Hand knitters and small yarn shops buy yarn in skeins, which tangle as soon as someone knits from them. They need a hand-cranked, table-top yarn ball winder that turns a skein into a flat-ended cake which stands still and feeds from its centre. It will be used at home and on shop counters, a few skeins at a time, for years. Rooms range from 30 to 70% humidity, and lint gets everywhere. Yarn snags now and then; when it does, the winder should give way, not break.

It has to hold to an ordinary table and come off again without marking it. The skein may stand to the front or to the side. It should look at home in a living room, and an owner should be able to repair it.

| Need | Target or limit |
|---|---|
| Yearly volume | 3,000 |
| Works cost | €35 at most, to sell near €100 |
| Winding rate at 60 crank turns a minute | at least 150 laps a minute |
| Force on the crank, yarn drawn at 1 N | 10 N at most |
| Cake | up to 250 g |
| Table top | 18 to 40 mm thick, underside clear for 50 mm |
| Hold on the table | no sliding at 30 N on the crank |
| Space in use (length × depth × height) | 500 × 250 × 330 mm |
| Mass, complete | 2.0 kg at most |
| Sideways knock at the highest point | 20 N, nothing bent |
| Pull to take a cake off | 30 N, nothing comes apart |
| Gap between crank grip and winding head | at least 20 mm |
| Direction of yarn feed | adjustable through at least 50° |

---

**Laying the yarn**

At roughly 0.2 g/cm³, a 250 g cake fills 1,250 cm³. On a 44 mm core, and no wider than a 116 mm flange, it takes up about 138 mm of length. I make the spindle 172 mm long above the flange.

The yarn must cross the cake at a slant, or the cake falls apart. An upright spindle would need a guide travelling up and down over those 138 mm, which means a second, reciprocating drive. Instead I lean the spindle 45° and carry it round an upright shaft on an arm, past a fixed guide. Each orbit lays one slanting loop. The two axes cross 72 mm above the flange, so the cake wobbles about its middle and does not swing round in a wide circle.

The spindle must also turn slowly on its own pin, or every loop lands on the last. Bevel gears would do it, but they are two more toothed parts and need a fixed mesh. I let the flange's rim roll on a fixed cone. It touches the cone 15.6 mm from the axis and has a 58 mm radius, so the bobbin turns 0.27 of a turn, or 97°, per orbit. The fifth loop falls 26° past the first. The rim is crowned by 0.3 mm, so it rolls on its middle.

**Driving it**

The brief asks for at least 2.5 laps per crank turn. Grip and winding head also need space between them, which puts the wheel 194 mm from the main shaft. A gear pair at that spacing needs a wheel of about 277 mm even for a ratio of 2.5, deeper than the whole space allowed. A 5 mm round belt does it with a 132 mm wheel and a 44 mm pulley. It runs at radii of 65 and 21 mm, a ratio of 3.1, and slips when the yarn snags. I use silicone, 620 mm long and stretched 8% as fitted, so there is no tensioner to pay for.

On a full cake the slanting loops stand 58 to 82 mm from the main axis, so 1 N of yarn needs 82 N·mm at most. At the 55 mm crank that is 82 × 3.1 / 55 = 4.6 N, plus friction.

**Wood, and a rotor that floats**

Moulded plastic would suit the shapes, but €40,000 of moulds adds €13 to each of the first year's 3,000 winders, over a third of the cost aim. Beech needs only routers, lathes and stock cutters, and it suits the living room. It also moves: between dry and damp rooms the flange's radius can change by 0.5 mm or more. If a collar fixed the arm's height, that would open a gap at the cone and the bobbin would stop turning.

So the arm floats. Its two 688 bearings slide, the lower on the shaft and the upper on a sleeve clamped to it, and the flange rests on the cone. A spring inside the arm adds 0.405 N/mm × 19 mm = 7.7 N to the rotor's weight of about 6.5 N. The arm can sink 3 mm to take up wear and shrinkage, and rise 10 mm, which frees the flange from the cone when the bobbin is fitted. I estimate 14 N of contact on a greased shaft and 6 N on a dry one. At a friction of 0.25, even 6 N gives 6 × 58 × 0.25 = 87 N·mm, against 58 N·mm at most for yarn on a full cake.

The arm is two pieces of beech, 45 × 22 mm, joined by a 45° scarf with glue and two dowels. A bent arm sawn from one board would have short grain in one leg. A chromed steel counterweight of about 173 g sits 65 mm out on the tail. Without it, 0.173 kg × 0.065 m × (19.9 rad/s)² = 4.5 N would shake the table three times a second.

**Holding the shaft, and the table**

A 20 N knock at the spindle's highest edge, 296 mm above the table, puts 5,500 N·mm into the 8 mm shaft where it leaves its seat. That is 111 MPa, under a third of the yield of C45. Pressed straight into the 24 mm base, the shaft would load the wood with about 7 MPa at the ends of the hole, close to what beech bears across the grain, and it could work loose. A flanged steel socket, screwed in from below, spreads the load. If one screw took it all, it would pull 5,800 / 31.5 = 184 N; 17 mm of thread in beech should hold several times that.

Some 17 N of weight on rubber pads slides at about 8.5 N, so the winder needs a clamp. An 8 mm hook enters the base's front edge, and a wing nut draws a beech jaw up under the table. Only a toe at the jaw's end bears, 17 to 27 mm in from the base's edge. A flat jaw would press at the table's edge, ahead of the front pads' centres, and tip the winder forward.

With a solid base the winder would weigh about 2.2 kg, 0.2 kg over the limit. The clamp and the steel socket cause most of the excess, and I keep both: one stops sliding, the other a loose shaft. Instead, pockets 15 mm deep in the base's underside take out 436 cm³ of beech, or 0.31 kg. They leave a 9 mm top, 10 mm walls, a 40 mm rib round the clamp's hole and solid bosses round shaft and axle. A 20 N knock puts about 5,800 / 2 × 6 / (60 × 9²) = 3.6 MPa into the top beside the shaft's boss, some half of what beech bears across the grain. Clamped at 300 N, the base bows by about 1 mm, and its pads hold it 2 mm off the table.

The yarn runs through an open coil of 2 mm stainless spring wire, on a post whose foot swings 60° in a corner seat. A knob clamps it.

**Making and assembling**

Base, arm, foot and jaw are routed from board. The flange is cut from board too, so that its grain lies in its plane, and its rim is then turned. Wheel, pulley, cone, spindle, post, knob and handle are turned. Coves and grooves suit round tools, and bearing seats have shoulders to press against. Pins, axle, socket and sleeve are turned from free-cutting steel and plated; the C45 shaft is ground. The hook is bent from S355 rod. Bearings, belt, inserts, screws, dowels, pads, hub cap and bead are bought in standard sizes. Bearings go into wood with a light press and epoxy, as the wood moves.

One insert and the pads go on the base first, then shaft and socket from below, then the axle and the finished wheel. The arm is glued up with its pulley; lower bearing, spring, sleeve and upper bearing follow in that order. It slides on to the greased shaft, and the cone is twisted down tight on the sleeve. The belt goes over both rims. With the arm lifted, the bobbin slides on its pin, and an M5 screw, driven through the hollow spindle, keeps it there. The guide comes last. The clamp is packed loose.

**Check against the brief**

- Volume: not shown; nothing needs a mould, but the hours for 3,000 a year must be worked out.
- Cost: not costed; quotes are needed before release. The belt without a tensioner, the rolling cone, stock cutters and standard bearings serve it.
- Winding rate: met, 186 laps a minute less a little belt creep.
- Crank force: met, 4.6 N at most plus friction.
- Cake of 250 g: to be tested, as yarns pack differently. At 45° the loops of a 116 mm cake span only 116 mm, not 138, or at most 210 g at 0.2 g/cm³, so the flange must grow unless yarn packs tighter.
- Table top: met, 15 to 45 mm; the jaw reaches 27 mm in.
- Hold at 30 N: to be tested. A 300 N clamp force should give about 150 N of grip.
- Space: met, 446 × 220 × 298 mm with a full cake and the guide at its worst angles, and 308 mm high with the arm lifted.
- Mass: not yet shown; 2,186 g with a solid base, less 314 g for its pockets, is 1,872 g. Beech varies in density, and if all of it were above about 790 kg/m³ the winder would pass 2.0 kg, so the beech must be bought lighter than that and finished winders weighed.
- Knock of 20 N: to be tested. The steel holds by calculation, with 111 MPa in the shaft and 76 MPa in the bobbin pin. The beech round that pin sees about 6.5 MPa, near its limit, so the pin needs a longer or flanged seat before release, and the socket screws' hold is unproven.
- Pull of 30 N: met by calculation; the epoxy round the spindle's upper bearing carries 30 / (π × 16 × 5) = 0.12 MPa, and the arm rises against the cone, which is screwed to the shaft.
- Gap at the grip: met, 25 mm seen from above.
- Feed direction: met, 60°.
- Snags and years of use: not shown; the yarn pull at which the belt slips and the wear of cone and flange must be worked out.
- No marks on the table: to be tested; the toe presses with 300 / (10 × 20) = 1.5 MPa.
- Repair: open. Belt, wheel and bobbin come off, but the bearings are epoxied in, so a worn one costs its wooden part; the buyer must say whether that will do.

Three other weak spots remain. The contact force on the cone depends on the shaft's grease: 6 N when dry, and up to about 24 N with a full cake if running shakes the friction out. A softer spring would let it drop too low on a dry shaft. A wing nut tightened hard, beyond finger-tight, can bend the hook. And taking the bobbin off needs a screwdriver that reaches 150 mm down the spindle. Before release the contact must be measured on a dry, linty shaft, the hook thickened and such a screwdriver packed.

design.py (build123d, millimetres) builds the pieces and their assembly, and ends with product, the parts list, where each made piece names the folder of its shop programs. Its other words: bodies: what moves as one, the first standing still; joins: how the copies of a body hold; joints: a tree, each at 0 in the pose drawn; after: joints that move first; holds_by: the pair that keeps a setting, or hand, or load; flexible: thin and springy; stops: copies that meet at the end of a range; couples: gears, screws, belts and cables; springs: their two ends; order: each copy with the way it comes from, and how far; show: about six seconds of the product at work; comes_out: pulls right out; beside: lies by the product; planet: wheels on a carrier; in_place: wound, tied or threaded where it sits; yearly: how many are made in a year; spec: the ratings, loads, sizes and flows of such a product.

FILE: design.py
"""Wooden yarn ball winder: a belt swings the tilted bobbin round a fixed cone, on which its flange rolls."""
from math import acos, asin, atan, cos, degrees, radians, sin, sqrt, tan, tau

from build123d import *


# Standard parts
B608, B688 = (8, 22, 7, 12.5), (8, 16, 5, 10.6)  # bore, outside, width, inner ring
M6_WASHER = (6.4, 12, 1.6)  # bore, outside, thickness
M6_LARGE_WASHER, M8_LARGE_WASHER = (6.4, 18, 1.6), (8.4, 24, 2)  # ISO 7093, where they bear on wood
M5, M6, M8, M5_PITCH, M6_PITCH, M8_PITCH = 5, 6, 8, 0.8, 1, 1.25
RELIEF_W, RELIEF_DEPTH = 2, 0.75  # thread relief
INSERT_D, INSERT_L, INSERT_FLANGE_D, INSERT_FLANGE_T = 9, 12, 12, 1  # knurled M6 insert for wood
SCREW_D, SCREW_L, SOCKET_SCREW_L, SCREW_CLEAR, SCREW_PILOT = 3, 40, 20, 3.2, 2.1
BOBBIN_SCREW_L, PAN_HEAD_D, PAN_HEAD_H = 10, 9.5, 3.7  # ISO 7045 M5
WING_HUB_D, WING_HUB_H, WING_SPAN, WING_H, WING_T = 16, 10.4, 40, 20.8, 3.2  # DIN 315 M8
DOWEL_D, DOWEL_L, DOWEL_Y = 8, 35, 14
PAD_D, PAD_T, PAD_INSET = 25, 2, 15
BELT_D, BELT_Z = 5, 51
BELT_FREE_L = 620  # stretched by 8% as fitted, it pulls with 15 N

# Fits
TIGHT, GLUE = 0.1, 0.1  # press fit and glue gap in wood
JOURNAL = 7.95  # slides in the 8 mm bore of the bearings after plating
EDGE = 0.5  # broken edges and lead-ins
ROOM = 0.5  # beyond tenons and round heads

# Base
BASE_L, BASE_W, BASE_T = 385, 135, 24
OVOLO_R, QUIRK = 6, 1.5
LEDGE_H, SEAT_H = BASE_T - OVOLO_R - QUIRK, 18
MAIN_X, WHEEL_X = -64, 130
CLAMP_HOLE_D, CLAMP_HOLE_H = 8.5, 8.5  # takes the hook of the table clamp
CLAMP_HOLE_DEPTH = 40
AXLE_HOLE_D, NUT_POCKET_D, NUT_POCKET_DEPTH, INSERT_SINK = 10, 26, 13, 4
POCKETS = ((85, 130, 115), (152.5, 60, 56))  # to save weight, on both sides of the clamp's hole: distance from it, length, width
POCKET_DEPTH, POCKET_R, SHAFT_BOSS_D, AXLE_BOSS_D = 15, 6, 60, 44
BASE_TOP = PAD_T + BASE_T

# Main shaft and cone
SHAFT_D = 8
SOCKET_D, SOCKET_H, SOCKET_BORE = 14, 19, 7.97  # reamed for the shaft's knurl
SOCKET_FLANGE_D, SOCKET_FLANGE_T, SOCKET_SCREW_R, SOCKET_SCREWS = 36, 3, 13.5, 3  # screwed under the base
STEM_IN_CONE, STEM_THREAD_L, UNDERCUT = 10, 12, 0.3  # the shaft's M6 end
CONE_D, CONE_H, CONE_Z, CONE_EDGE = 44, 26, 102, 2
TILT = 45  # of the spindle, and of the cone's flank
SOCKET_Z, INSERT_Z = PAD_T + ROOM, CONE_Z - INSERT_FLANGE_T

# Wheel
WHEEL_D, WHEEL_T = 132, 20
WHEEL_Z = BELT_Z - WHEEL_T / 2
BELT_SINK, GROOVE_FLARE = 1, 20  # the belt's centre below the rims; slope of the grooves' flanks
WHEEL_BORE = 18
COLLAR_D = 19
STEP_D, STEP_H = 12, 2  # bears on the inner ring only
AXLE_TOP_THREAD_L, AXLE_NECK_L, AXLE_SHANK_L, AXLE_THREAD_L = 12, 8, 23.5, 13
AXLE_JOURNAL_L = 2 * B608[2] - 0.6  # the nut clamps both inner rings
CAP_R, CAP_SEAT_D, CAP_SINK = 13.5, 29, 2  # the gap round the cap takes a blade to prise it out
CAP_T, CAP_FINGERS, CAP_FINGER_L, CAP_SLIT, CAP_SPREAD = 0.3, 8, 3.5, 2, 0.4  # its spring fingers stand wider than the bore

# Handle
CRANK_R, HANDLE_H, HANDLE_D, HANDLE_FOOT_D, HANDLE_SHOULDER_R = 55, 40, 22, 14, 8
BUSH_BORE, BUSH_D, BUSH_L, BUSH_FLANGE_D, BUSH_FLANGE_T = 6, 9, 17, 13, 1
PIVOT_D, PIVOT_HEAD_D, PIVOT_HEAD_T, PIVOT_FLOAT = 5.93, 8.5, 2, 0.4  # the float is set with a shim at pressing
PIVOT_TANG_D, PIVOT_TANG_L, PIVOT_POCKET_D = 5, 20, 10
PIVOT_L = BUSH_L + BUSH_FLANGE_T + PIVOT_FLOAT
PIVOT_POCKET_DEPTH = WHEEL_T - BUSH_L + ROOM  # the head runs on the bush, clear of the wood

# Arm
ARM_W, ARM_T, ARM_Z, ARM_CORNER, TAIL_L, RISER_END = 45, 22, 70, 20, 88, 22
ARM_BORE, BEARING_SINK = 12, 2
PULLEY_D, PULLEY_H = 44, 26
SPIGOT_D, SPIGOT_H, SCREW_R, SCREW_ANGLE = 20, 5, 14.5, 35
WEIGHT_D, WEIGHT_X, WEIGHT_PROUD, WEIGHT_CROWN, WEIGHT_EDGE = 35, 65, 10, 3, 3
WEIGHT_SINK = 15  # balances the bobbin
WEIGHT_POCKET_D, WEIGHT_GROOVE_D, WEIGHT_GROOVE_W = 36, 32, 3  # elastic glue lets the wood move, and keys into the groove
LIFT = CONE_Z - ARM_Z - ARM_T
LOWER_BEARING_Z, UPPER_BEARING_Z = ARM_Z - PULLEY_H, ARM_Z + ARM_T - BEARING_SINK - B688[2]

# Inside the arm, the cone clamps a sleeve on the shaft's step. A spring under the sleeve's collar presses the lower bearing down,
# and with it the bobbin on the cone. Without the bobbin, the arm sinks by SAG, until the upper bearing rests on the collar.
SLEEVE_BORE, SLEEVE_COLLAR_D, SLEEVE_COLLAR_T, SAG = 6.1, 10.5, 2, 3
SPRING_WIRE, SPRING_D, SPRING_COILS, SPRING_FREE_L = 0.8, 10.2, 12, 50  # 0.4 N/mm, 7.7 N as fitted
SLEEVE_Z, SPRING_Z = UPPER_BEARING_Z - SAG - SLEEVE_COLLAR_T, LOWER_BEARING_Z + B688[2]
SLEEVE_L, SPRING_L = INSERT_Z - SLEEVE_Z, SLEEVE_Z - SPRING_Z
SHAFT_STEP, SHAFT_L = SLEEVE_Z - SOCKET_Z, INSERT_Z + STEM_IN_CONE - SOCKET_Z

# Bobbin
FLANGE_D, FLANGE_T, FLANGE_HOLES, FLANGE_HOLE_D, FLANGE_HOLE_R = 116, 16, 5, 15, 39
FLANGE_DROP, FLANGE_GAP = 14, 12  # down the cone's flank from its tip; above the riser
FLANGE_CROWN = 0.3  # the rim rolls on its middle only
SPINDLE_D, SPINDLE_L, RECESS_D, SLOT_W, SLOT_DEPTH = 44, 172, 28, 1.5, 9
RECESS_DEPTH, TENON_D, SPINDLE_SEAT_DEPTH = 60, 32, 40
SEAT_LEAD = 2  # taper that leads the inner bearing into its seat
PIN_D = 14
PIN_TANG_D, PIN_TANG_L, PIN_TAP_L, PIN_DRILL_L = 12, 18, 12, 16
PIN_TOP = FLANGE_GAP + SPINDLE_SEAT_DEPTH + ROOM  # the screw seats here and leaves the bearings their end float

# The bobbin's axis crosses the main axis at CROSS_Z; flange and riser lie so far down it from there.
SIN, COS = sin(radians(TILT)), cos(radians(TILT))
CROSS_Z = CONE_Z + CONE_H + FLANGE_D / 2 / SIN
FLANGE_S = FLANGE_D / 2 * COS / SIN + FLANGE_DROP + FLANGE_T
RISER_S = FLANGE_S + FLANGE_GAP
TOE_X = ((CROSS_Z - ARM_Z) * COS - RISER_S) / SIN  # where the scarf meets the arm's underside
TOE_U = TOE_X * COS + (CROSS_Z - ARM_Z) * SIN  # the same edge, down the riser from the pin
SCARF_X = TOE_X - ARM_T / 2 * COS / SIN
SPIN_RATIO = (FLANGE_DROP + FLANGE_T / 2) * SIN / (FLANGE_D / 2)  # turns of the bobbin an orbit
DOWEL_DEPTH = DOWEL_L / 2 + 1

# Yarn guide
FOOT_W, FOOT_T, FOOT_L, SEAT_INSET, SEAT_PLAY, SEAT_ANGLES = 34, 11, 56, 16, 0.2, (180, 240)
SEAT_X, SEAT_Y = SEAT_INSET - BASE_L / 2, SEAT_INSET - BASE_W / 2
STUD_CLEAR, POST_TENON_D = 6.6, 14
POST_H, POST_FOOT_D, POST_TOP_D = 194, 24, 12.5
POST_BEADS, RING_W, RING_DEPTH, RING_ROOT, RING_R = ((41.5, 64), (104, 110), (146.5, 152.5)), 2.4, 1.2, 0.5, 2.5
COVE_Z, COVE_W, COVE_D, COVE_R = 53, 15, 12, 6
KNOB_H, KNOB_BASE_D, KNOB_BASE_H, KNOB_NECK_D, KNOB_NECK_Z, KNOB_HEAD_D, KNOB_SKIRT = 36, 26, 5, 15, 16, 24, 2
STUD_IN_KNOB, STUD_OUT, STUD_THREAD_L, STUD_WOOD_PITCH, STUD_PILOT = 26, 24, 20, 2.5, 4.5  # hanger bolt
WIRE_D, COIL_R, COIL_PITCH, COIL_TURNS, COIL_Z, WIRE_TAIL = 2, 4.5, 5.2, 3.25, 6.5, 11
COIL_LEAD = atan(COIL_PITCH / (tau * COIL_R))
WIRE_IN_POST, WIRE_IN_BEAD = 18, 6
BEAD_D = 10

# Table clamp: the hook goes into the base's edge, and the wing nut draws the jaw up under a top of 15 to 45 mm
HOOK_LEG, HOOK_REACH, HOOK_BEND_R, HOOK_THREAD_L = 125, 50, 12, 50  # the thread ends well inside the jaw
JAW_L, JAW_H, JAW_T, JAW_HEEL, JAW_EDGE = 55, 50, 24, 16, 2
JAW_TOE_L, JAW_TOE_H = 10, 3  # only the toe bears, behind the front pads, so that the base stays flat
CLAMP_X, CLAMP_Y, TABLE_T = 180, 92, 30
JAW_Z = HOOK_LEG - CLAMP_HOLE_H - PAD_T - TABLE_T - JAW_H

FLANGE_POSE, CRANK_POSE, GUIDE_POSE, COIL_POSE = -26, 88, 215, 30
HOOK_POSE = degrees(asin((JAW_T - M8) / 2 / HOOK_REACH))

UP, DOWN = (Align.CENTER, Align.CENTER, Align.MIN), (Align.CENTER, Align.CENTER, Align.MAX)
CUT, FLIP = Mode.SUBTRACT, Rot(180, 0, 0)


def rod(d, z0, z1, mode=Mode.ADD):
    """A round step about Z."""
    with Locations((0, 0, z0)):
        Cylinder(d / 2, z1 - z0, align=UP, mode=mode)


def rim(part, d, z):
    """The round edge of that diameter at that height."""
    return part.edges().filter_by(GeomType.CIRCLE).filter_by(lambda e: abs(2 * e.radius - d) + abs(e.arc_center.Z - z) < 1e-4)


def drilled(d, depth):
    """The room that a 118 degree drill leaves below z = 0."""
    with BuildPart() as hole:
        Cylinder(d / 2, depth, align=DOWN)
        with Locations((0, 0, -depth)):
            Cone(0, d / 2, d / 2 / tan(radians(59)), align=DOWN)
    return hole.part


def belt_groove(d, z):
    """The room of the groove in a rim of diameter d."""
    with BuildPart() as groove:
        with BuildSketch(Plane.XZ):
            with BuildLine():
                seat = CenterArc((d / 2 - BELT_SINK, z), BELT_D / 2, 90 + GROOVE_FLARE, 180 - 2 * GROOVE_FLARE)
                upper = PolarLine(seat @ 0, BELT_D, GROOVE_FLARE)
                lower = PolarLine(seat @ 1, BELT_D, -GROOVE_FLARE)
                Line(upper @ 1, lower @ 1)
            make_face()
        revolve(axis=Axis.Z)
    return groove.part


SOCKET_PLACES = [(p.position.X, p.position.Y) for p in PolarLocations(SOCKET_SCREW_R, SOCKET_SCREWS)]


def make_base():
    with BuildPart() as base:
        Box(BASE_L, BASE_W, LEDGE_H, align=UP)
        with Locations((0, 0, LEDGE_H)):
            Box(BASE_L - 2 * QUIRK, BASE_W - 2 * QUIRK, OVOLO_R, align=UP)
        fillet(base.edges().group_by(Axis.Z)[-1], OVOLO_R - 0.01)
        Box(BASE_L - 2 * (QUIRK + OVOLO_R), BASE_W - 2 * (QUIRK + OVOLO_R), BASE_T, align=UP)
        with BuildSketch(Plane.XY.offset(SEAT_H)):  # corner seat of the guide foot
            with Locations(*[Pos(SEAT_X, SEAT_Y) * Rot(0, 0, a) * Pos(FOOT_L / 2, 0) for a in SEAT_ANGLES]):
                SlotCenterToCenter(FOOT_L, FOOT_W + 2 * SEAT_PLAY)
        extrude(amount=BASE_T, mode=CUT)
        with BuildSketch():  # pockets in the underside, round solid bosses for shaft and axle
            for x, length, width in POCKETS:
                with Locations((x, 0), (-x, 0)):
                    RectangleRounded(length, width, POCKET_R)
            with Locations((MAIN_X, 0)):
                Circle(SHAFT_BOSS_D / 2, mode=CUT)
            with Locations((WHEEL_X, 0)):
                Circle(AXLE_BOSS_D / 2, mode=CUT)
        extrude(amount=POCKET_DEPTH, mode=CUT)
        with Locations(Pos(SEAT_X, SEAT_Y) * FLIP):
            CounterBoreHole((INSERT_D - TIGHT) / 2, (INSERT_FLANGE_D + ROOM) / 2, INSERT_SINK + INSERT_FLANGE_T)
        with Locations(Pos(MAIN_X, 0) * FLIP):
            CounterBoreHole((SHAFT_D + ROOM) / 2, (SOCKET_D + GLUE) / 2, SOCKET_H + 2 * ROOM)
            Hole((SOCKET_FLANGE_D + ROOM) / 2, SOCKET_FLANGE_T + ROOM)
            with Locations(*SOCKET_PLACES):
                add(drilled(SCREW_PILOT, SOCKET_SCREW_L + ROOM), mode=CUT)
        with Locations(Pos(WHEEL_X, 0) * FLIP):
            CounterBoreHole(AXLE_HOLE_D / 2, NUT_POCKET_D / 2, NUT_POCKET_DEPTH)
        with Locations(Pos(0, -BASE_W / 2, CLAMP_HOLE_H) * Rot(90, 0, 0)):
            add(drilled(CLAMP_HOLE_D, CLAMP_HOLE_DEPTH), mode=CUT)
    return base.part


def make_shaft_socket():
    with BuildPart() as socket:
        rod(SOCKET_FLANGE_D, 0, SOCKET_FLANGE_T)
        rod(SOCKET_D, 0, SOCKET_H)
        chamfer(rim(socket, SOCKET_D, SOCKET_H), EDGE)
        Hole(SOCKET_BORE / 2)
        with Locations(*[Pos(x, y) * FLIP for x, y in SOCKET_PLACES]):
            CounterSinkHole(SCREW_CLEAR / 2, SCREW_D, counter_sink_angle=90)
    return socket.part


def make_main_shaft():
    with BuildPart() as shaft:
        rod(SHAFT_D, 0, SOCKET_H)  # knurled
        rod(JOURNAL, SOCKET_H, SHAFT_STEP)
        rod(M6 - 2 * UNDERCUT, SHAFT_STEP, SHAFT_STEP + RELIEF_W)
        rod(M6, SHAFT_STEP + RELIEF_W, SHAFT_L)
        chamfer(rim(shaft, SHAFT_D, 0) + rim(shaft, M6, SHAFT_L), EDGE)
        chamfer(rim(shaft, JOURNAL, SHAFT_STEP), UNDERCUT)
    return shaft.part


def make_shaft_sleeve():
    with BuildPart() as sleeve:
        rod(SLEEVE_COLLAR_D, 0, SLEEVE_COLLAR_T)
        rod(JOURNAL, 0, SLEEVE_L)
        chamfer(rim(sleeve, JOURNAL, SLEEVE_L), UNDERCUT)
        Hole(SLEEVE_BORE / 2)
    return sleeve.part


def make_arm_spring():
    return make_ring(SPRING_D - 2 * SPRING_WIRE, SPRING_D, SPRING_L)


def make_cone():
    with BuildPart() as cone:
        with BuildSketch(Plane.XZ) as section:
            Polygon((0, 0), (CONE_D / 2, 0), (CONE_D / 2, CONE_H - CONE_D / 2 * COS / SIN), (0, CONE_H), align=None)
            fillet(section.vertices().group_by(Axis.X)[-1], CONE_EDGE)
        revolve(axis=Axis.Z)
        add(FLIP * drilled(INSERT_D - TIGHT, INSERT_L + 1), mode=CUT)
    return cone.part


def make_wheel_axle():
    seat = WHEEL_Z - BASE_TOP
    shoulder = seat + AXLE_JOURNAL_L
    with BuildPart() as axle:
        rod(M8, -AXLE_SHANK_L, 0)
        rod(AXLE_HOLE_D + TIGHT, -AXLE_NECK_L, 0)  # knurled
        rod(COLLAR_D, 0, seat - STEP_H)
        rod(STEP_D, seat - STEP_H, seat)
        rod(JOURNAL, seat, shoulder)
        rod(M6 - 2 * RELIEF_DEPTH, shoulder, shoulder + RELIEF_W)
        rod(M6, shoulder + RELIEF_W, shoulder + AXLE_TOP_THREAD_L)
        chamfer(rim(axle, M8, -AXLE_SHANK_L) + rim(axle, AXLE_HOLE_D + TIGHT, -AXLE_NECK_L) + rim(axle, COLLAR_D, 0)
                + rim(axle, COLLAR_D, seat - STEP_H) + rim(axle, JOURNAL, shoulder) + rim(axle, M6, shoulder + AXLE_TOP_THREAD_L), EDGE)
    return axle.part


def make_wheel():
    with BuildPart() as wheel:
        rod(WHEEL_D, 0, WHEEL_T)
        chamfer(wheel.edges().filter_by(GeomType.CIRCLE), EDGE)
        add(belt_groove(WHEEL_D, BELT_Z - WHEEL_Z), mode=CUT)
        Hole(WHEEL_BORE / 2)
        rod(B608[1] - TIGHT, 0, 2 * B608[2], CUT)
        rod(CAP_SEAT_D, WHEEL_T - CAP_SINK, WHEEL_T, CUT)
        with Locations(Pos(CRANK_R, 0) * FLIP):
            CounterBoreHole(BUSH_D / 2, PIVOT_POCKET_D / 2, PIVOT_POCKET_DEPTH)
    return wheel.part


def make_handle():
    with BuildPart() as handle:
        with BuildSketch(Plane.XZ) as section:
            with BuildLine():
                crown = Line((0, HANDLE_H), (HANDLE_D / 2 - HANDLE_SHOULDER_R, HANDLE_H))
                shoulder = JernArc(crown @ 1, crown % 1, HANDLE_SHOULDER_R, -95)
                flank = TangentArc(shoulder @ 1, (HANDLE_FOOT_D / 2, 0), tangent=shoulder % 1)
                Polyline(flank @ 1, (0, 0), crown @ 0)
            make_face()
        revolve(axis=Axis.Z)
        add(FLIP * drilled(PIVOT_TANG_D, PIVOT_TANG_L + 1), mode=CUT)
    return handle.part


def make_handle_bush():
    with BuildPart() as bush:
        rod(BUSH_D - GLUE, -BUSH_L, 0)
        rod(BUSH_FLANGE_D, 0, BUSH_FLANGE_T)
        Hole(BUSH_BORE / 2)
        chamfer(rim(bush, BUSH_D - GLUE, -BUSH_L), EDGE)
    return bush.part


def make_handle_pin():
    with BuildPart() as pin:
        rod(PIVOT_HEAD_D, -PIVOT_L - PIVOT_HEAD_T, -PIVOT_L)
        rod(PIVOT_D, -PIVOT_L, 0)
        rod(PIVOT_TANG_D + TIGHT, 0, PIVOT_TANG_L)  # knurled
        chamfer(rim(pin, PIVOT_TANG_D + TIGHT, PIVOT_TANG_L), EDGE)
    return pin.part


SCREW_PLACES = [(SCREW_R * cos(radians(a)), SCREW_R * sin(radians(a))) for a in (SCREW_ANGLE, -SCREW_ANGLE)]
DOWEL_PLACES = [(SCARF_X, y, ARM_T / 2) for y in (DOWEL_Y, -DOWEL_Y)]
RISER_PLACE = Pos(0, 0, CROSS_Z - ARM_Z) * Rot(0, TILT, 0) * Pos(0, 0, -RISER_S)  # seen from the bar


def make_pulley():
    with BuildPart() as pulley:
        rod(PULLEY_D, 0, PULLEY_H)
        rod(SPIGOT_D - GLUE, PULLEY_H, PULLEY_H + SPIGOT_H - ROOM)
        chamfer(rim(pulley, PULLEY_D, 0), EDGE)
        add(belt_groove(PULLEY_D, BELT_Z - ARM_Z + PULLEY_H), mode=CUT)
        Hole(ARM_BORE / 2)
        rod(B688[1] - TIGHT, 0, B688[2], CUT)
        with Locations(*[Pos(x, y) * FLIP for x, y in SCREW_PLACES]):
            CounterSinkHole(SCREW_CLEAR / 2, SCREW_D, counter_sink_angle=90)
    return pulley.part


def make_arm_bar():
    with BuildPart() as bar:
        with BuildSketch(Plane.XZ):
            Polygon((TOE_X, 0), (TAIL_L, 0), (TAIL_L, ARM_T), (TOE_X - ARM_T * COS / SIN, ARM_T), align=None)
        extrude(amount=ARM_W / 2, both=True)
        fillet(bar.edges().filter_by(Axis.Z), ARM_CORNER)
        Hole(ARM_BORE / 2)
        rod(SPIGOT_D, 0, SPIGOT_H, CUT)
        rod(B688[1] - TIGHT, ARM_T - BEARING_SINK - B688[2], ARM_T, CUT)
        with Locations((WEIGHT_X, 0, ARM_T)):
            Hole(WEIGHT_POCKET_D / 2, WEIGHT_SINK)
        with Locations(*SCREW_PLACES):
            add(FLIP * drilled(SCREW_PILOT, SCREW_L - PULLEY_H + 1), mode=CUT)
        with Locations(*[Pos(p) * Rot(0, 90, 0) for p in DOWEL_PLACES]):
            Hole((DOWEL_D + GLUE) / 2, DOWEL_DEPTH)
    return bar.part


def make_arm_riser():
    """Lies along X, with its upper face at z = 0 and the pin's hole at the origin."""
    with BuildPart() as riser:
        with BuildSketch(Plane.XZ):
            Polygon((-RISER_END, 0), (-RISER_END, -ARM_T), (TOE_U - ARM_T * COS / SIN, -ARM_T), (TOE_U, 0), align=None)
        extrude(amount=ARM_W / 2, both=True)
        fillet(riser.edges().filter_by(Axis.Z), ARM_CORNER)
        Hole(PIN_TANG_D / 2, PIN_TANG_L + 1)
        with Locations(RISER_PLACE.inverse()):
            Hole(SPIGOT_D / 2, ARM_T)  # notch for the pulley's spigot
            with Locations(*[Pos(p) * Rot(0, 90, 0) for p in DOWEL_PLACES]):
                Hole((DOWEL_D + GLUE) / 2, DOWEL_DEPTH)
    return riser.part


def make_counterweight():
    r = WEIGHT_D / 2
    with BuildPart() as weight:
        with BuildSketch(Plane.XZ) as section:
            with BuildLine():
                crown = TangentArc((0, WEIGHT_PROUD), (r, WEIGHT_PROUD - WEIGHT_CROWN), tangent=(1, 0))
                Polyline(crown @ 1, (r, -WEIGHT_SINK), (0, -WEIGHT_SINK), crown @ 0)
            make_face()
            fillet(section.vertices().sort_by_distance(crown @ 1)[0], WEIGHT_EDGE)
            with Locations((r, -WEIGHT_SINK / 2)):
                Rectangle(WEIGHT_D - WEIGHT_GROOVE_D, WEIGHT_GROOVE_W, mode=CUT)
        revolve(axis=Axis.Z)
        chamfer(rim(weight, WEIGHT_D, -WEIGHT_SINK), EDGE)
    return weight.part

def make_bobbin_pin():
    with BuildPart() as pin:
        rod(PIN_TANG_D + TIGHT, -PIN_TANG_L, 0)  # knurled
        rod(PIN_D, 0, FLANGE_GAP - STEP_H)
        rod(STEP_D, 0, FLANGE_GAP)
        rod(JOURNAL, FLANGE_GAP, PIN_TOP)
        chamfer(rim(pin, PIN_TANG_D + TIGHT, -PIN_TANG_L) + rim(pin, JOURNAL, PIN_TOP), EDGE)
        with Locations((0, 0, PIN_TOP)):
            add(drilled(M5 - M5_PITCH, PIN_DRILL_L), mode=CUT)
            Hole(M5 / 2, PIN_TAP_L)
    return pin.part


def make_flange():
    with BuildPart() as flange:
        with BuildSketch(Plane.XZ):
            with BuildLine():
                r = FLANGE_D / 2 - FLANGE_CROWN
                crown = ThreePointArc((r, EDGE), (FLANGE_D / 2, FLANGE_T / 2), (r, FLANGE_T - EDGE))
                Polyline(crown @ 1, (r - EDGE, FLANGE_T), (0, FLANGE_T), (0, 0), (r - EDGE, 0), crown @ 0)
            make_face()
        revolve(axis=Axis.Z)
        Hole(TENON_D / 2)
        with PolarLocations(FLANGE_HOLE_R, FLANGE_HOLES):
            Hole(FLANGE_HOLE_D / 2)
    return flange.part

def make_spindle():
    tip, lead = FLANGE_T + SPINDLE_L, SPINDLE_SEAT_DEPTH - B688[2] - SEAT_LEAD
    with BuildPart() as spindle:
        rod(TENON_D - GLUE, 0, FLANGE_T)
        rod(SPINDLE_D, FLANGE_T, tip)
        chamfer(rim(spindle, TENON_D - GLUE, 0) + rim(spindle, SPINDLE_D, tip), EDGE)
        rod(B608[1] - TIGHT, 0, B608[2], CUT)
        rod(B688[1] + 2 * ROOM, 0, lead, CUT)
        with Locations((0, 0, lead)):
            Cone(B688[1] / 2 + ROOM, (B688[1] - TIGHT) / 2, SEAT_LEAD, align=UP, mode=CUT)
        rod(B688[1] - TIGHT, 0, SPINDLE_SEAT_DEPTH, CUT)
        Hole(ARM_BORE / 2)  # the bobbin's screw and its driver go in from the tip
        rod(RECESS_D, tip - RECESS_DEPTH, tip, CUT)
        with Locations((0, 0, tip)):
            Box(SLOT_W, SPINDLE_D, SLOT_DEPTH, align=DOWN, mode=CUT)
    return spindle.part


def make_guide_foot():
    with BuildPart() as foot:
        with BuildSketch():
            SlotCenterPoint((FOOT_L / 2, 0), (FOOT_L, 0), FOOT_W)
            Circle(STUD_CLEAR / 2, mode=CUT)
            with Locations((FOOT_L, 0)):
                Circle(POST_TENON_D / 2, mode=CUT)
        extrude(amount=FOOT_T)
    return foot.part


def post_r(z):
    return (POST_FOOT_D + (POST_TOP_D - POST_FOOT_D) * z / POST_H) / 2


def make_guide_post():
    with BuildPart() as post:
        with BuildSketch(Plane.XZ) as section:
            Polygon((0, 0), (post_r(0), 0), (post_r(POST_H), POST_H), (0, POST_H), align=None)
            with Locations(*[(post_r(z), z) for bead in POST_BEADS for z in bead]):
                Polygon((RING_DEPTH, RING_W - RING_ROOT / 2), (-RING_DEPTH, RING_ROOT / 2), (-RING_DEPTH, -RING_ROOT / 2),
                        (RING_DEPTH, RING_ROOT / 2 - RING_W), align=None, mode=CUT)
            low, high = COVE_Z - COVE_W / 2, COVE_Z + COVE_W / 2
            Polygon((post_r(high), high), (COVE_D / 2, COVE_Z), (post_r(low), low), (POST_FOOT_D, COVE_Z), align=None, mode=CUT)
            fillet(section.vertices().sort_by_distance((COVE_D / 2, COVE_Z))[0], COVE_R)
            shoulders = [z for below, above in POST_BEADS for z in (below + RING_W / 2, above - RING_W / 2)]
            fillet([section.vertices().sort_by_distance((post_r(z), z))[0] for z in shoulders], RING_R)
        revolve(axis=Axis.Z)
        rod(POST_TENON_D - GLUE, ROOM - FOOT_T, 0)
        with Locations((0, 0, POST_H)):
            add(drilled(WIRE_D + GLUE, WIRE_IN_POST), mode=CUT)
    return post.part


def wire_path():
    """Up out of the post, round the coil, whose axis lies along X, and straight on to the bead."""
    with BuildLine() as path:
        shank = Line((0, 0, -WIRE_IN_POST), (0, 0, COIL_Z))
        lean = TangentArc(shank @ 1, shank @ 1 + Vector(1 - cos(COIL_LEAD), 0, sin(COIL_LEAD)) * WIRE_D, tangent=shank % 1)
        across = Plane(lean @ 1 - Vector(0, COIL_R), x_dir=(0, 1, 0), z_dir=(1, 0, 0))
        coil = across * Helix(COIL_PITCH, COIL_PITCH * COIL_TURNS, COIL_R, mode=Mode.PRIVATE)
        add(coil)
        level = TangentArc(coil @ 1, coil @ 1 + Vector(1 - cos(COIL_LEAD), -sin(COIL_LEAD)) * WIRE_D, tangent=coil % 1)
        Line(level @ 1, level @ 1 - Vector(0, WIRE_TAIL))
    return path.wire()


def make_yarn_guide():
    with BuildPart() as guide:
        with BuildSketch(Plane.XY.offset(-WIRE_IN_POST)):
            Circle(WIRE_D / 2)
        sweep(path=wire_path(), is_frenet=True)
    return guide.part


def make_knob():
    neck, head_z = (KNOB_NECK_D / 2, KNOB_NECK_Z), KNOB_H - KNOB_HEAD_D / 2
    skirt = (sqrt((KNOB_HEAD_D / 2) ** 2 - KNOB_SKIRT ** 2), head_z - KNOB_SKIRT)
    with BuildPart() as knob:
        with BuildSketch(Plane.XZ):
            with BuildLine():
                Polyline((0, KNOB_H), (0, 0), (KNOB_BASE_D / 2, 0), (KNOB_BASE_D / 2, KNOB_BASE_H))
                TangentArc(neck, (KNOB_BASE_D / 2, KNOB_BASE_H), tangent=(0, -1))
                TangentArc(neck, skirt, tangent=(0, 1))
                TangentArc((0, KNOB_H), skirt, tangent=(1, 0))
            make_face()
        revolve(axis=Axis.Z)
        add(FLIP * drilled(STUD_PILOT, STUD_IN_KNOB + 1), mode=CUT)
    return knob.part


def make_clamp_hook():
    with BuildPart() as hook:
        with BuildLine(Plane.XZ):
            FilletPolyline((0, 0), (0, HOOK_LEG), (HOOK_REACH, HOOK_LEG), radius=HOOK_BEND_R)
        with BuildSketch():
            Circle(M8 / 2)
        sweep()
        chamfer(hook.faces().filter_by(GeomType.PLANE).edges(), EDGE)
    return hook.part


def make_clamp_jaw():
    with BuildPart() as jaw:
        with Locations((JAW_L / 2 - JAW_HEEL, 0)):
            Box(JAW_L, JAW_T, JAW_H, align=UP)
        fillet(jaw.edges().filter_by(Axis.X), JAW_EDGE)
        with Locations((JAW_L / 2 - JAW_HEEL - JAW_TOE_L, 0, JAW_H)):
            Box(JAW_L, JAW_T, JAW_TOE_H, align=DOWN, mode=CUT)
        Hole(CLAMP_HOLE_D / 2)
    return jaw.part


# Bought parts

def make_ring(bore, outside, width):
    with BuildPart() as ring:
        rod(outside, 0, width)
        Hole(bore / 2)
    return ring.part


def make_bearing(bore, outside, width, inner):
    with BuildPart() as inner_ring:
        add(make_ring(bore, inner, width))
        with Locations((0, 0, width / 2)):
            Torus(inner / 2, 0.6)
    with BuildPart() as outer_ring:
        add(make_ring(inner + 0.5, outside, width))
        with Locations((0, 0, width / 2)):
            Torus(inner / 2, 0.65, mode=CUT)
    return inner_ring.part, outer_ring.part


def make_insert():
    with BuildPart() as insert:
        rod(INSERT_D, 0, INSERT_L)
        rod(INSERT_FLANGE_D, 0, INSERT_FLANGE_T)
        Hole(M6 / 2)
    return insert.part


def make_nut(d, flats, height, collar=0):
    with BuildPart() as nut:
        with BuildSketch():
            RegularPolygon(flats / 2, 6, major_radius=False)
        extrude(amount=height)
        rod(flats - 0.6, 0, height + collar)
        Hole(d / 2)
    return nut.part


def make_screw(length):
    with BuildPart() as screw:
        with BuildSketch(Plane.XZ):
            r = SCREW_D / 2
            Polygon((0, 0), (0, -length), (r, 1.2 * SCREW_D - length), (r, -r), (SCREW_D, 0), align=None)
        revolve(axis=Axis.Z)
    return screw.part


def make_bobbin_screw():
    with BuildPart() as screw:
        rod(PAN_HEAD_D, 0, PAN_HEAD_H)
        fillet(rim(screw, PAN_HEAD_D, PAN_HEAD_H), PAN_HEAD_H / 2)
        rod(M5, -BOBBIN_SCREW_L, 0)
    return screw.part


def make_wing_nut():
    with BuildPart() as nut:
        with BuildSketch(Plane.XZ) as wing:
            Polygon((0, 0), (WING_HUB_D / 2 - 1, 0), (WING_SPAN / 2 + 2, WING_H), (WING_HUB_D / 2, WING_H), (0, WING_HUB_H / 2), align=None)
            fillet(wing.vertices().group_by(Axis.Y)[-1], WING_T)
            mirror(about=Plane.YZ)
        extrude(amount=WING_T / 2, both=True)
        Cone(WING_HUB_D / 2, WING_HUB_D / 2 - 1.6, WING_HUB_H, align=UP)
        Hole(M8 / 2)
    return nut.part


def make_hub_cap():
    with BuildPart() as cap:
        rod(WHEEL_BORE + CAP_SPREAD, -CAP_FINGER_L, 0)
        with PolarLocations(WHEEL_BORE / 2, CAP_FINGERS):
            Box(CAP_SLIT, CAP_SLIT, CAP_FINGER_L, align=DOWN, mode=CUT)
        Sphere(CAP_R, arc_size1=0, align=UP)
        with Locations((0, 0, CAP_T)):
            Sphere(CAP_R - 2 * CAP_T, arc_size1=0, align=UP, mode=CUT)
        rod(WHEEL_BORE + CAP_SPREAD - 2 * CAP_T, -CAP_FINGER_L, CAP_T, CUT)
    return cap.part


def make_bead():
    with BuildPart() as bead:
        Sphere(BEAD_D / 2)
        rod(WIRE_D + 2 * GLUE, BEAD_D / 2 - WIRE_IN_BEAD, BEAD_D / 2, CUT)
    return bead.part


def make_pin(d, z0, z1):
    with BuildPart() as pin:
        rod(d, z0, z1)
        chamfer(pin.edges().filter_by(GeomType.CIRCLE), EDGE)
    return pin.part


def make_belt():
    small, large = PULLEY_D / 2 - BELT_SINK, WHEEL_D / 2 - BELT_SINK
    wrap = degrees(acos((large - small) / (WHEEL_X - MAIN_X)))
    with BuildPart() as belt:
        with BuildLine() as path:
            on_pulley = CenterArc((MAIN_X, 0), small, 180 - wrap, 2 * wrap)
            on_wheel = CenterArc((WHEEL_X, 0), large, wrap - 180, 360 - 2 * wrap)
            Line(on_pulley @ 1, on_wheel @ 0)
            Line(on_wheel @ 1, on_pulley @ 0)
        with BuildSketch(Plane(on_pulley @ 0, z_dir=on_pulley % 0)):
            Circle(BELT_D / 2)
        sweep(path=path.wire())
    return belt.part


ARM = Pos(MAIN_X, 0, ARM_Z)
RISER = ARM * RISER_PLACE
BOBBIN = RISER * Pos(0, 0, FLANGE_GAP)
WHEEL = Pos(WHEEL_X, 0, WHEEL_Z) * Rot(0, 0, CRANK_POSE)
HANDLE = WHEEL * Pos(CRANK_R, 0, WHEEL_T + BUSH_FLANGE_T + PIVOT_FLOAT / 2)
FOOT = Pos(SEAT_X, SEAT_Y, PAD_T + SEAT_H) * Rot(0, 0, GUIDE_POSE)
POST = FOOT * Pos(FOOT_L, 0, FOOT_T)
WIRE = POST * Pos(0, 0, POST_H) * Rot(0, 0, COIL_POSE - GUIDE_POSE)
KNOB = FOOT * Pos(0, 0, FOOT_T + M6_LARGE_WASHER[2])
SOCKET = Pos(MAIN_X, 0, SOCKET_Z)
CLAMP = Location(Plane((CLAMP_X, CLAMP_Y, JAW_T / 2), x_dir=(0, 1, 0), z_dir=(-1, 0, 0)))
JAW = CLAMP * Pos(0, 0, JAW_Z)

if __name__ == "__main__":
    inner_608, outer_608 = make_bearing(*B608)
    inner_688, outer_688 = make_bearing(*B688)
    places_608 = [WHEEL, WHEEL * Pos(0, 0, B608[2]), BOBBIN]
    places_688 = [Pos(MAIN_X, 0, LOWER_BEARING_Z), Pos(MAIN_X, 0, UPPER_BEARING_Z), BOBBIN * Pos(0, 0, SPINDLE_SEAT_DEPTH - B688[2])]
    pad, dowel = make_pin(PAD_D, -PAD_T, 0), make_pin(DOWEL_D, -DOWEL_L / 2, DOWEL_L / 2)
    insert, screw, socket_screw = make_insert(), make_screw(SCREW_L), make_screw(SOCKET_SCREW_L)
    bead_place = Pos(wire_path() @ 1) * Rot(-90, 0, 0) * Pos(0, 0, WIRE_IN_BEAD - BEAD_D / 2)
    assembly = Compound(children=[
        Pos(0, 0, PAD_T) * make_base(),  # Base-1
        *[Pos(0, 0, PAD_T) * place * pad for place in GridLocations(BASE_L - 2 * PAD_INSET, BASE_W - 2 * PAD_INSET, 2, 2)],  # Pad
        SOCKET * make_shaft_socket(),  # Shaft socket-1
        *[SOCKET * Pos(x, y) * FLIP * socket_screw for x, y in SOCKET_PLACES],  # Socket screw
        SOCKET * make_main_shaft(),  # Main shaft-1
        Pos(MAIN_X, 0, SLEEVE_Z) * make_shaft_sleeve(),  # Shaft sleeve-1
        Pos(MAIN_X, 0, SPRING_Z) * make_arm_spring(),  # Arm spring-1
        Pos(MAIN_X, 0, CONE_Z) * make_cone(),  # Cone-1
        *[place * insert for place in (Pos(MAIN_X, 0, INSERT_Z), Pos(SEAT_X, SEAT_Y, PAD_T + INSERT_SINK))],  # Insert
        Pos(WHEEL_X, 0, BASE_TOP) * make_wheel_axle(),  # Wheel axle-1
        Pos(WHEEL_X, 0, PAD_T + NUT_POCKET_DEPTH) * FLIP * make_ring(*M8_LARGE_WASHER),  # Axle washer-1
        Pos(WHEEL_X, 0, PAD_T + NUT_POCKET_DEPTH - M8_LARGE_WASHER[2]) * FLIP * make_nut(M8, 13, 6.8, 2.4),  # Axle nut-1
        WHEEL * make_wheel(),  # Wheel-1
        WHEEL * Pos(0, 0, 2 * B608[2]) * make_ring(*M6_WASHER),  # Washer-1
        WHEEL * Pos(0, 0, 2 * B608[2] + M6_WASHER[2]) * make_nut(M6, 10, 5.2, 1.8),  # Lock nut-1
        WHEEL * Pos(0, 0, WHEEL_T - CAP_SINK) * make_hub_cap(),  # Hub cap-1
        WHEEL * Pos(CRANK_R, 0, WHEEL_T) * make_handle_bush(),  # Handle bush-1
        HANDLE * make_handle_pin(),  # Handle pin-1
        HANDLE * make_handle(),  # Handle-1
        *[place * inner_608 for place in places_608],  # 608 inner ring
        *[place * outer_608 for place in places_608],  # 608 outer ring
        *[place * inner_688 for place in places_688],  # 688 inner ring
        *[place * outer_688 for place in places_688],  # 688 outer ring
        ARM * make_arm_bar(),  # Arm bar-1
        RISER * make_arm_riser(),  # Arm riser-1
        *[ARM * Pos(p) * Rot(0, 90, 0) * dowel for p in DOWEL_PLACES],  # Dowel
        ARM * Pos(0, 0, -PULLEY_H) * make_pulley(),  # Pulley-1
        *[ARM * Pos(x, y, -PULLEY_H) * FLIP * screw for x, y in SCREW_PLACES],  # Pulley screw
        ARM * Pos(WEIGHT_X, 0, ARM_T) * make_counterweight(),  # Counterweight-1
        RISER * make_bobbin_pin(),  # Bobbin pin-1
        RISER * Pos(0, 0, PIN_TOP) * make_bobbin_screw(),  # Bobbin screw, thread lock-1
        BOBBIN * Rot(0, 0, FLANGE_POSE) * make_flange(),  # Flange-1
        BOBBIN * make_spindle(),  # Spindle-1
        Pos(0, 0, BELT_Z) * make_belt(),  # Belt-1
        FOOT * make_guide_foot(),  # Guide foot-1
        POST * make_guide_post(),  # Guide post-1
        WIRE * make_yarn_guide(),  # Yarn guide-1
        WIRE * bead_place * make_bead(),  # Bead-1
        FOOT * Pos(0, 0, FOOT_T) * make_ring(*M6_LARGE_WASHER),  # Knob washer-1
        KNOB * make_knob(),  # Knob-1
        KNOB * make_pin(M6, -STUD_OUT, STUD_IN_KNOB),  # Knob stud-1
        CLAMP * Rot(0, 0, HOOK_POSE) * make_clamp_hook(),  # Clamp hook-1
        JAW * make_clamp_jaw(),  # Clamp jaw-1
        JAW * FLIP * make_ring(*M8_LARGE_WASHER),  # Clamp washer-1
        JAW * FLIP * Pos(0, 0, M8_LARGE_WASHER[2]) * make_wing_nut(),  # Wing nut-1
    ])


def made(folder, material="beech", finish="beech"):
    return {"folder": folder, "material": material, "finish": finish}


def put(*copies, way=(0, 0, 1), travel=60):
    return {"put": list(copies), "from": list(way), "travel": travel}


def bearing(size, n):
    return f"{size} inner ring-{n}", f"{size} outer ring-{n}"


STEEL = "free-cutting steel 11SMnPb30"
Z, BELOW, LEFT, RIGHT, PIN_AXIS = (0, 0, 1), (0, 0, -1), (-1, 0, 0), (1, 0, 0), Vector(SIN, 0, COS)
BEARING_SEATS = [("608 outer ring-1", "Wheel-1"), ("608 outer ring-2", "Wheel-1"), ("688 outer ring-1", "Pulley-1"),
                 ("688 outer ring-2", "Arm bar-1"), ("608 outer ring-3", "Spindle-1"), ("688 outer ring-3", "Spindle-1")]
KNURL_SEATS = [("Bobbin pin-1", "Arm riser-1"), ("Handle pin-1", "Handle-1"), ("Insert-1", "Cone-1")]
SOCKET_SCREW_COPIES = [f"Socket screw-{n + 1}" for n in range(SOCKET_SCREWS)]

product = {
    "name": "Wooden yarn ball winder",
    "yearly": 3000,
    "pieces": {
        "Base": made("base"),
        "Cone": made("cone"),
        "Wheel": made("wheel"),
        "Handle": made("handle"),
        "Pulley": made("pulley"),
        "Arm bar": made("arm_bar"),
        "Arm riser": made("arm_riser"),
        "Flange": made("flange"),
        "Spindle": made("spindle"),
        "Guide foot": made("guide_foot"),
        "Guide post": made("guide_post"),
        "Knob": made("knob"),
        "Clamp jaw": made("clamp_jaw"),
        "Clamp hook": made("clamp_hook", "structural steel S355", "zinc steel"),
        "Main shaft": made("main_shaft", "steel C45", "nickel"),
        "Shaft socket": made("shaft_socket", STEEL, "zinc steel"),
        "Shaft sleeve": made("shaft_sleeve", STEEL, "nickel"),
        "Arm spring": made("arm_spring", "spring steel", "steel"),
        "Wheel axle": made("wheel_axle", STEEL, "nickel"),
        "Bobbin pin": made("bobbin_pin", STEEL, "nickel"),
        "Handle pin": made("handle_pin", STEEL, "nickel"),
        "Counterweight": made("counterweight", STEEL, "chrome"),
        "Handle bush": made("handle_bush", "brass C360", "brass"),
        "Yarn guide": made("yarn_guide", "stainless spring steel 301", "stainless steel"),
        "Bead": {"bought": f"half-drilled bead {BEAD_D} mm", "material": "acrylic", "finish": "#dbe4ee plastic"},  # translucent
        "Hub cap": {"bought": f"domed push-in cap {2 * CAP_R:g} mm, spring fingers for an {WHEEL_BORE} mm hole",
                    "material": "spring steel", "finish": "chrome", "flexible": True},
        "Knob stud": {"bought": f"hanger bolt M6 x {STUD_OUT + STUD_IN_KNOB}", "material": "steel", "finish": "zinc steel",
                      "threads": [{"male": True, "d": M6, "pitch": M6_PITCH, "from": [0, 0, -STUD_OUT], "to": [0, 0, STUD_THREAD_L - STUD_OUT]},
                                  {"male": True, "d": M6, "pitch": -STUD_WOOD_PITCH, "from": [0, 0, 0], "to": [0, 0, STUD_IN_KNOB]}]},
        "608 inner ring": {"bought": "BEARING 608"},
        "608 outer ring": {"bought": "BEARING 608"},
        "688 inner ring": {"bought": "BEARING 688"},
        "688 outer ring": {"bought": "BEARING 688"},
        "Axle washer": {"bought": "large washer ISO 7093 M8, 8.4 x 24 x 2", "material": "steel", "finish": "zinc steel"},
        "Knob washer": {"bought": "large washer ISO 7093 M6, 6.4 x 18 x 1.6", "material": "steel", "finish": "zinc steel"},
        "Clamp washer": {"bought": "large washer ISO 7093 M8, 8.4 x 24 x 2", "material": "steel", "finish": "zinc steel"},
        "Wing nut": {"bought": "DIN315 M8"},
        "Axle nut": {"bought": "ISO7040 M8"},
        "Washer": {"bought": "ISO7089 M6"},
        "Lock nut": {"bought": "ISO7040 M6"},
        "Pulley screw": {"bought": f"WOOD {SCREW_D}x{SCREW_L}"},
        "Socket screw": {"bought": f"WOOD {SCREW_D}x{SOCKET_SCREW_L}"},
        "Bobbin screw, thread lock": {"bought": f"ISO7045 M5x{BOBBIN_SCREW_L}"},
        "Pad": {"bought": f"FOOT {PAD_D}x{PAD_T}"},

        "Dowel": {"bought": f"fluted dowel {DOWEL_D} x {DOWEL_L}", "material": "beech", "finish": "beech"},
        "Insert": {"bought": f"flanged knurled press-in insert for wood M6 x {INSERT_L}", "material": "brass", "finish": "brass",
                   "threads": [{"male": False, "d": M6, "pitch": M6_PITCH, "from": [0, 0, 0], "to": [0, 0, INSERT_L]}]},
        "Belt": {"bought": f"endless round belt {BELT_D} x {BELT_FREE_L}, silicone rubber 70 Shore A", "material": "silicone", "finish": "#f2f0ee rubber"},
    },
    "bodies": {
        "frame": ["Base-1"],
        "wheel": ["Wheel-1", "608 outer ring-1", "608 outer ring-2", "Hub cap-1", "Handle bush-1"],
        "handle": ["Handle-1", "Handle pin-1"],
        "arm rings": ["688 inner ring-1", "688 inner ring-2"],
        "arm": ["Arm bar-1", "Arm riser-1", "Dowel-1", "Dowel-2", "Pulley-1", "Pulley screw-1", "Pulley screw-2",
                "688 outer ring-1", "688 outer ring-2", "Counterweight-1", "Bobbin pin-1", "Bobbin screw, thread lock-1"],
        "bobbin rings": ["608 inner ring-3", "688 inner ring-3"],
        "bobbin": ["Spindle-1", "Flange-1", "608 outer ring-3", "688 outer ring-3"],
        "guide": ["Guide foot-1", "Guide post-1", "Yarn guide-1", "Bead-1"],
        "knob": ["Knob-1", "Knob stud-1"],
    },

    "joins": [
        *[[f"Pad-{n}", "Base-1", "glue"] for n in (1, 2, 3, 4)],
        ["Main shaft-1", "Shaft socket-1", "press"], ["Wheel axle-1", "Base-1", "press"], ["Insert-2", "Base-1", "press"],
        *[[ring, seat, join] for ring, seat in BEARING_SEATS for join in ("press", "glue")],  # pressed in with epoxy, as the wood moves
        *[[part, seat, join] for part, seat in KNURL_SEATS for join in ("glue", "press")],  # the knurls carry epoxy in with them
        ["Knob stud-1", "Knob-1", "glue"],  # its wood thread takes the pull; epoxy keeps it from backing out
        ["Hub cap-1", "Wheel-1", "clamp"], ["Handle bush-1", "Wheel-1", "glue"],
        *[[f"Dowel-{n}", half, "glue"] for n in (1, 2) for half in ("Arm bar-1", "Arm riser-1")],
        ["Arm riser-1", "Arm bar-1", "glue"], ["Pulley-1", "Arm bar-1", "glue"], ["Counterweight-1", "Arm bar-1", "glue"],
        ["Flange-1", "Spindle-1", "glue"],
        ["Guide post-1", "Guide foot-1", "glue"], ["Yarn guide-1", "Guide post-1", "glue"], ["Bead-1", "Yarn guide-1", "glue"],
    ],
    "joints": [
        {"name": "crank", "type": "hinge", "on": "frame", "moves": "wheel", "at": WHEEL.position, "axis": Z},
        {"name": "grip", "type": "hinge", "on": "wheel", "moves": "handle", "at": HANDLE.position, "axis": Z},
        # The rotor floats on the shaft and follows the wood's movement: the spring and its weight press the flange's rim on the cone.
        {"name": "lift", "type": "slide", "on": "frame", "moves": "arm rings", "at": ARM.position, "axis": Z, "range": [0, LIFT]},
        {"name": "orbit", "type": "hinge", "on": "arm rings", "moves": "arm", "at": ARM.position, "axis": Z},
        {"name": "end float", "type": "slide", "on": "arm", "moves": "bobbin rings", "at": BOBBIN.position, "axis": PIN_AXIS, "range": [0, ROOM]},
        {"name": "spin", "type": "hinge", "on": "bobbin rings", "moves": "bobbin", "at": BOBBIN.position, "axis": PIN_AXIS},
        {"name": "knob", "type": "screw", "on": "frame", "moves": "knob", "at": KNOB.position, "axis": Z, "pitch": M6_PITCH,
         "range": [0, 360 * INSERT_L / M6_PITCH], "comes_out": True},
        {"name": "swing", "type": "hinge", "on": "frame", "moves": "guide", "at": FOOT.position, "axis": Z,
         "range": [a - GUIDE_POSE for a in SEAT_ANGLES], "after": {"knob": 360}, "holds_by": ["Knob washer-1", "Guide foot-1"]},
    ],
    "stops": [
        {"joint": "lift", "at": 0, "between": ["Flange-1", "Cone-1"]},
        {"joint": "lift", "at": LIFT, "between": ["Arm bar-1", "Cone-1"]},
        {"joint": "end float", "at": 0, "between": ["608 inner ring-3", "Bobbin pin-1"]},
        {"joint": "end float", "at": ROOM, "between": ["688 inner ring-3", "Bobbin screw, thread lock-1"]},
        *[{"joint": "swing", "at": a - GUIDE_POSE, "between": ["Guide foot-1", "Base-1"]} for a in SEAT_ANGLES],
    ],
    "couples": [
        {"follows": "orbit", "drive": "crank", "between": ["Pulley-1", "Wheel-1"], "belt": "Belt-1"},
        {"follows": "spin", "drive": "orbit", "between": ["Flange-1", "Cone-1"], "friction": True, "planet": True, "ratio": SPIN_RATIO},
    ],
    "springs": [{"copy": "Arm spring-1", "from": ["frame", [MAIN_X, 0, SLEEVE_Z]], "to": ["arm rings", [MAIN_X, 0, SPRING_Z]]}],
    "beside": ["Clamp hook-1", "Clamp jaw-1", "Clamp washer-1", "Wing nut-1"],
    "order": [
        put("Base-1"),
        put("Insert-2", way=BELOW),
        put("Pad-1", "Pad-2", "Pad-3", "Pad-4", way=BELOW),
        {"group": "shaft", "steps": [put("Shaft socket-1"), put("Main shaft-1")]},
        put("@shaft", way=BELOW, travel=120),
        put(*SOCKET_SCREW_COPIES, way=BELOW),
        put("Wheel axle-1"),
        put("Axle washer-1", way=BELOW),
        put("Axle nut-1", way=BELOW),
        {"group": "wheel", "steps": [
            put("Wheel-1"),
            put(*bearing(608, 2), way=BELOW),
            put(*bearing(608, 1), way=BELOW),
            put("Handle bush-1"),
            put("Handle pin-1", way=BELOW),
            put("Handle-1")]},
        put("@wheel"),
        put("Washer-1"),
        put("Lock nut-1"),
        put("Hub cap-1"),
        {"group": "arm", "steps": [
            put("Arm bar-1"),
            put("Dowel-1", "Dowel-2", way=LEFT),
            put("Arm riser-1", way=LEFT),
            put("Pulley-1", way=BELOW),
            put("Pulley screw-1", "Pulley screw-2", way=BELOW),
            put(*bearing(688, 1), way=BELOW),
            put("Arm spring-1"),
            put("Shaft sleeve-1"),
            put(*bearing(688, 2)),
            put("Bobbin pin-1", way=PIN_AXIS),
            put("Counterweight-1")]},
        put("@arm", travel=90),  # greased
        {"group": "cone", "steps": [put("Cone-1"), put("Insert-1", way=BELOW)]},
        put("@cone", travel=15),  # screwed on, tight against the sleeve
        {"put": ["Belt-1"], "in_place": "wound"},  # endless: passed over the arm and stretched over both rims
        {"group": "bobbin", "steps": [
            put("Spindle-1"),
            put("Flange-1", way=-PIN_AXIS),
            put(*bearing(688, 3), way=-PIN_AXIS),
            put(*bearing(608, 3), way=-PIN_AXIS)]},
        put("@bobbin", way=PIN_AXIS),  # with the arm lifted
        put("Bobbin screw, thread lock-1", way=PIN_AXIS, travel=SPINDLE_L),
        {"group": "guide", "steps": [
            put("Guide foot-1"),
            put("Guide post-1"),
            put("Yarn guide-1"),
            put("Bead-1", way=-Plane(WIRE).y_dir, travel=12)]},
        put("@guide"),
        put("Knob washer-1"),
        {"group": "knob", "steps": [put("Knob-1"), put("Knob stud-1", way=BELOW)]},
        put("@knob"),
        put("Clamp hook-1"),
        put("Clamp jaw-1", way=RIGHT, travel=HOOK_LEG),
        put("Clamp washer-1", way=RIGHT),
        put("Wing nut-1", way=RIGHT),
    ],
    "show": [{"move": {"crank": -1080}, "seconds": 6, "steady": True}],
    "spec": {"size": [440, None, 300], "grams": 2000, "rpm": 190,
             "work": [{"drive": "crank", "by": "hand", "out": "orbit", "travel": 1110, "newtons": 65}],  # N mm: 1 N of yarn on a full cake
             "loads": [{"joint": "crank", "newtons": 10}, {"on": "Spindle-1", "newtons": 4.5},
                       {"on": "Spindle-1", "newtons": 30, "way": PIN_AXIS}]},  # pulling the cake off
}
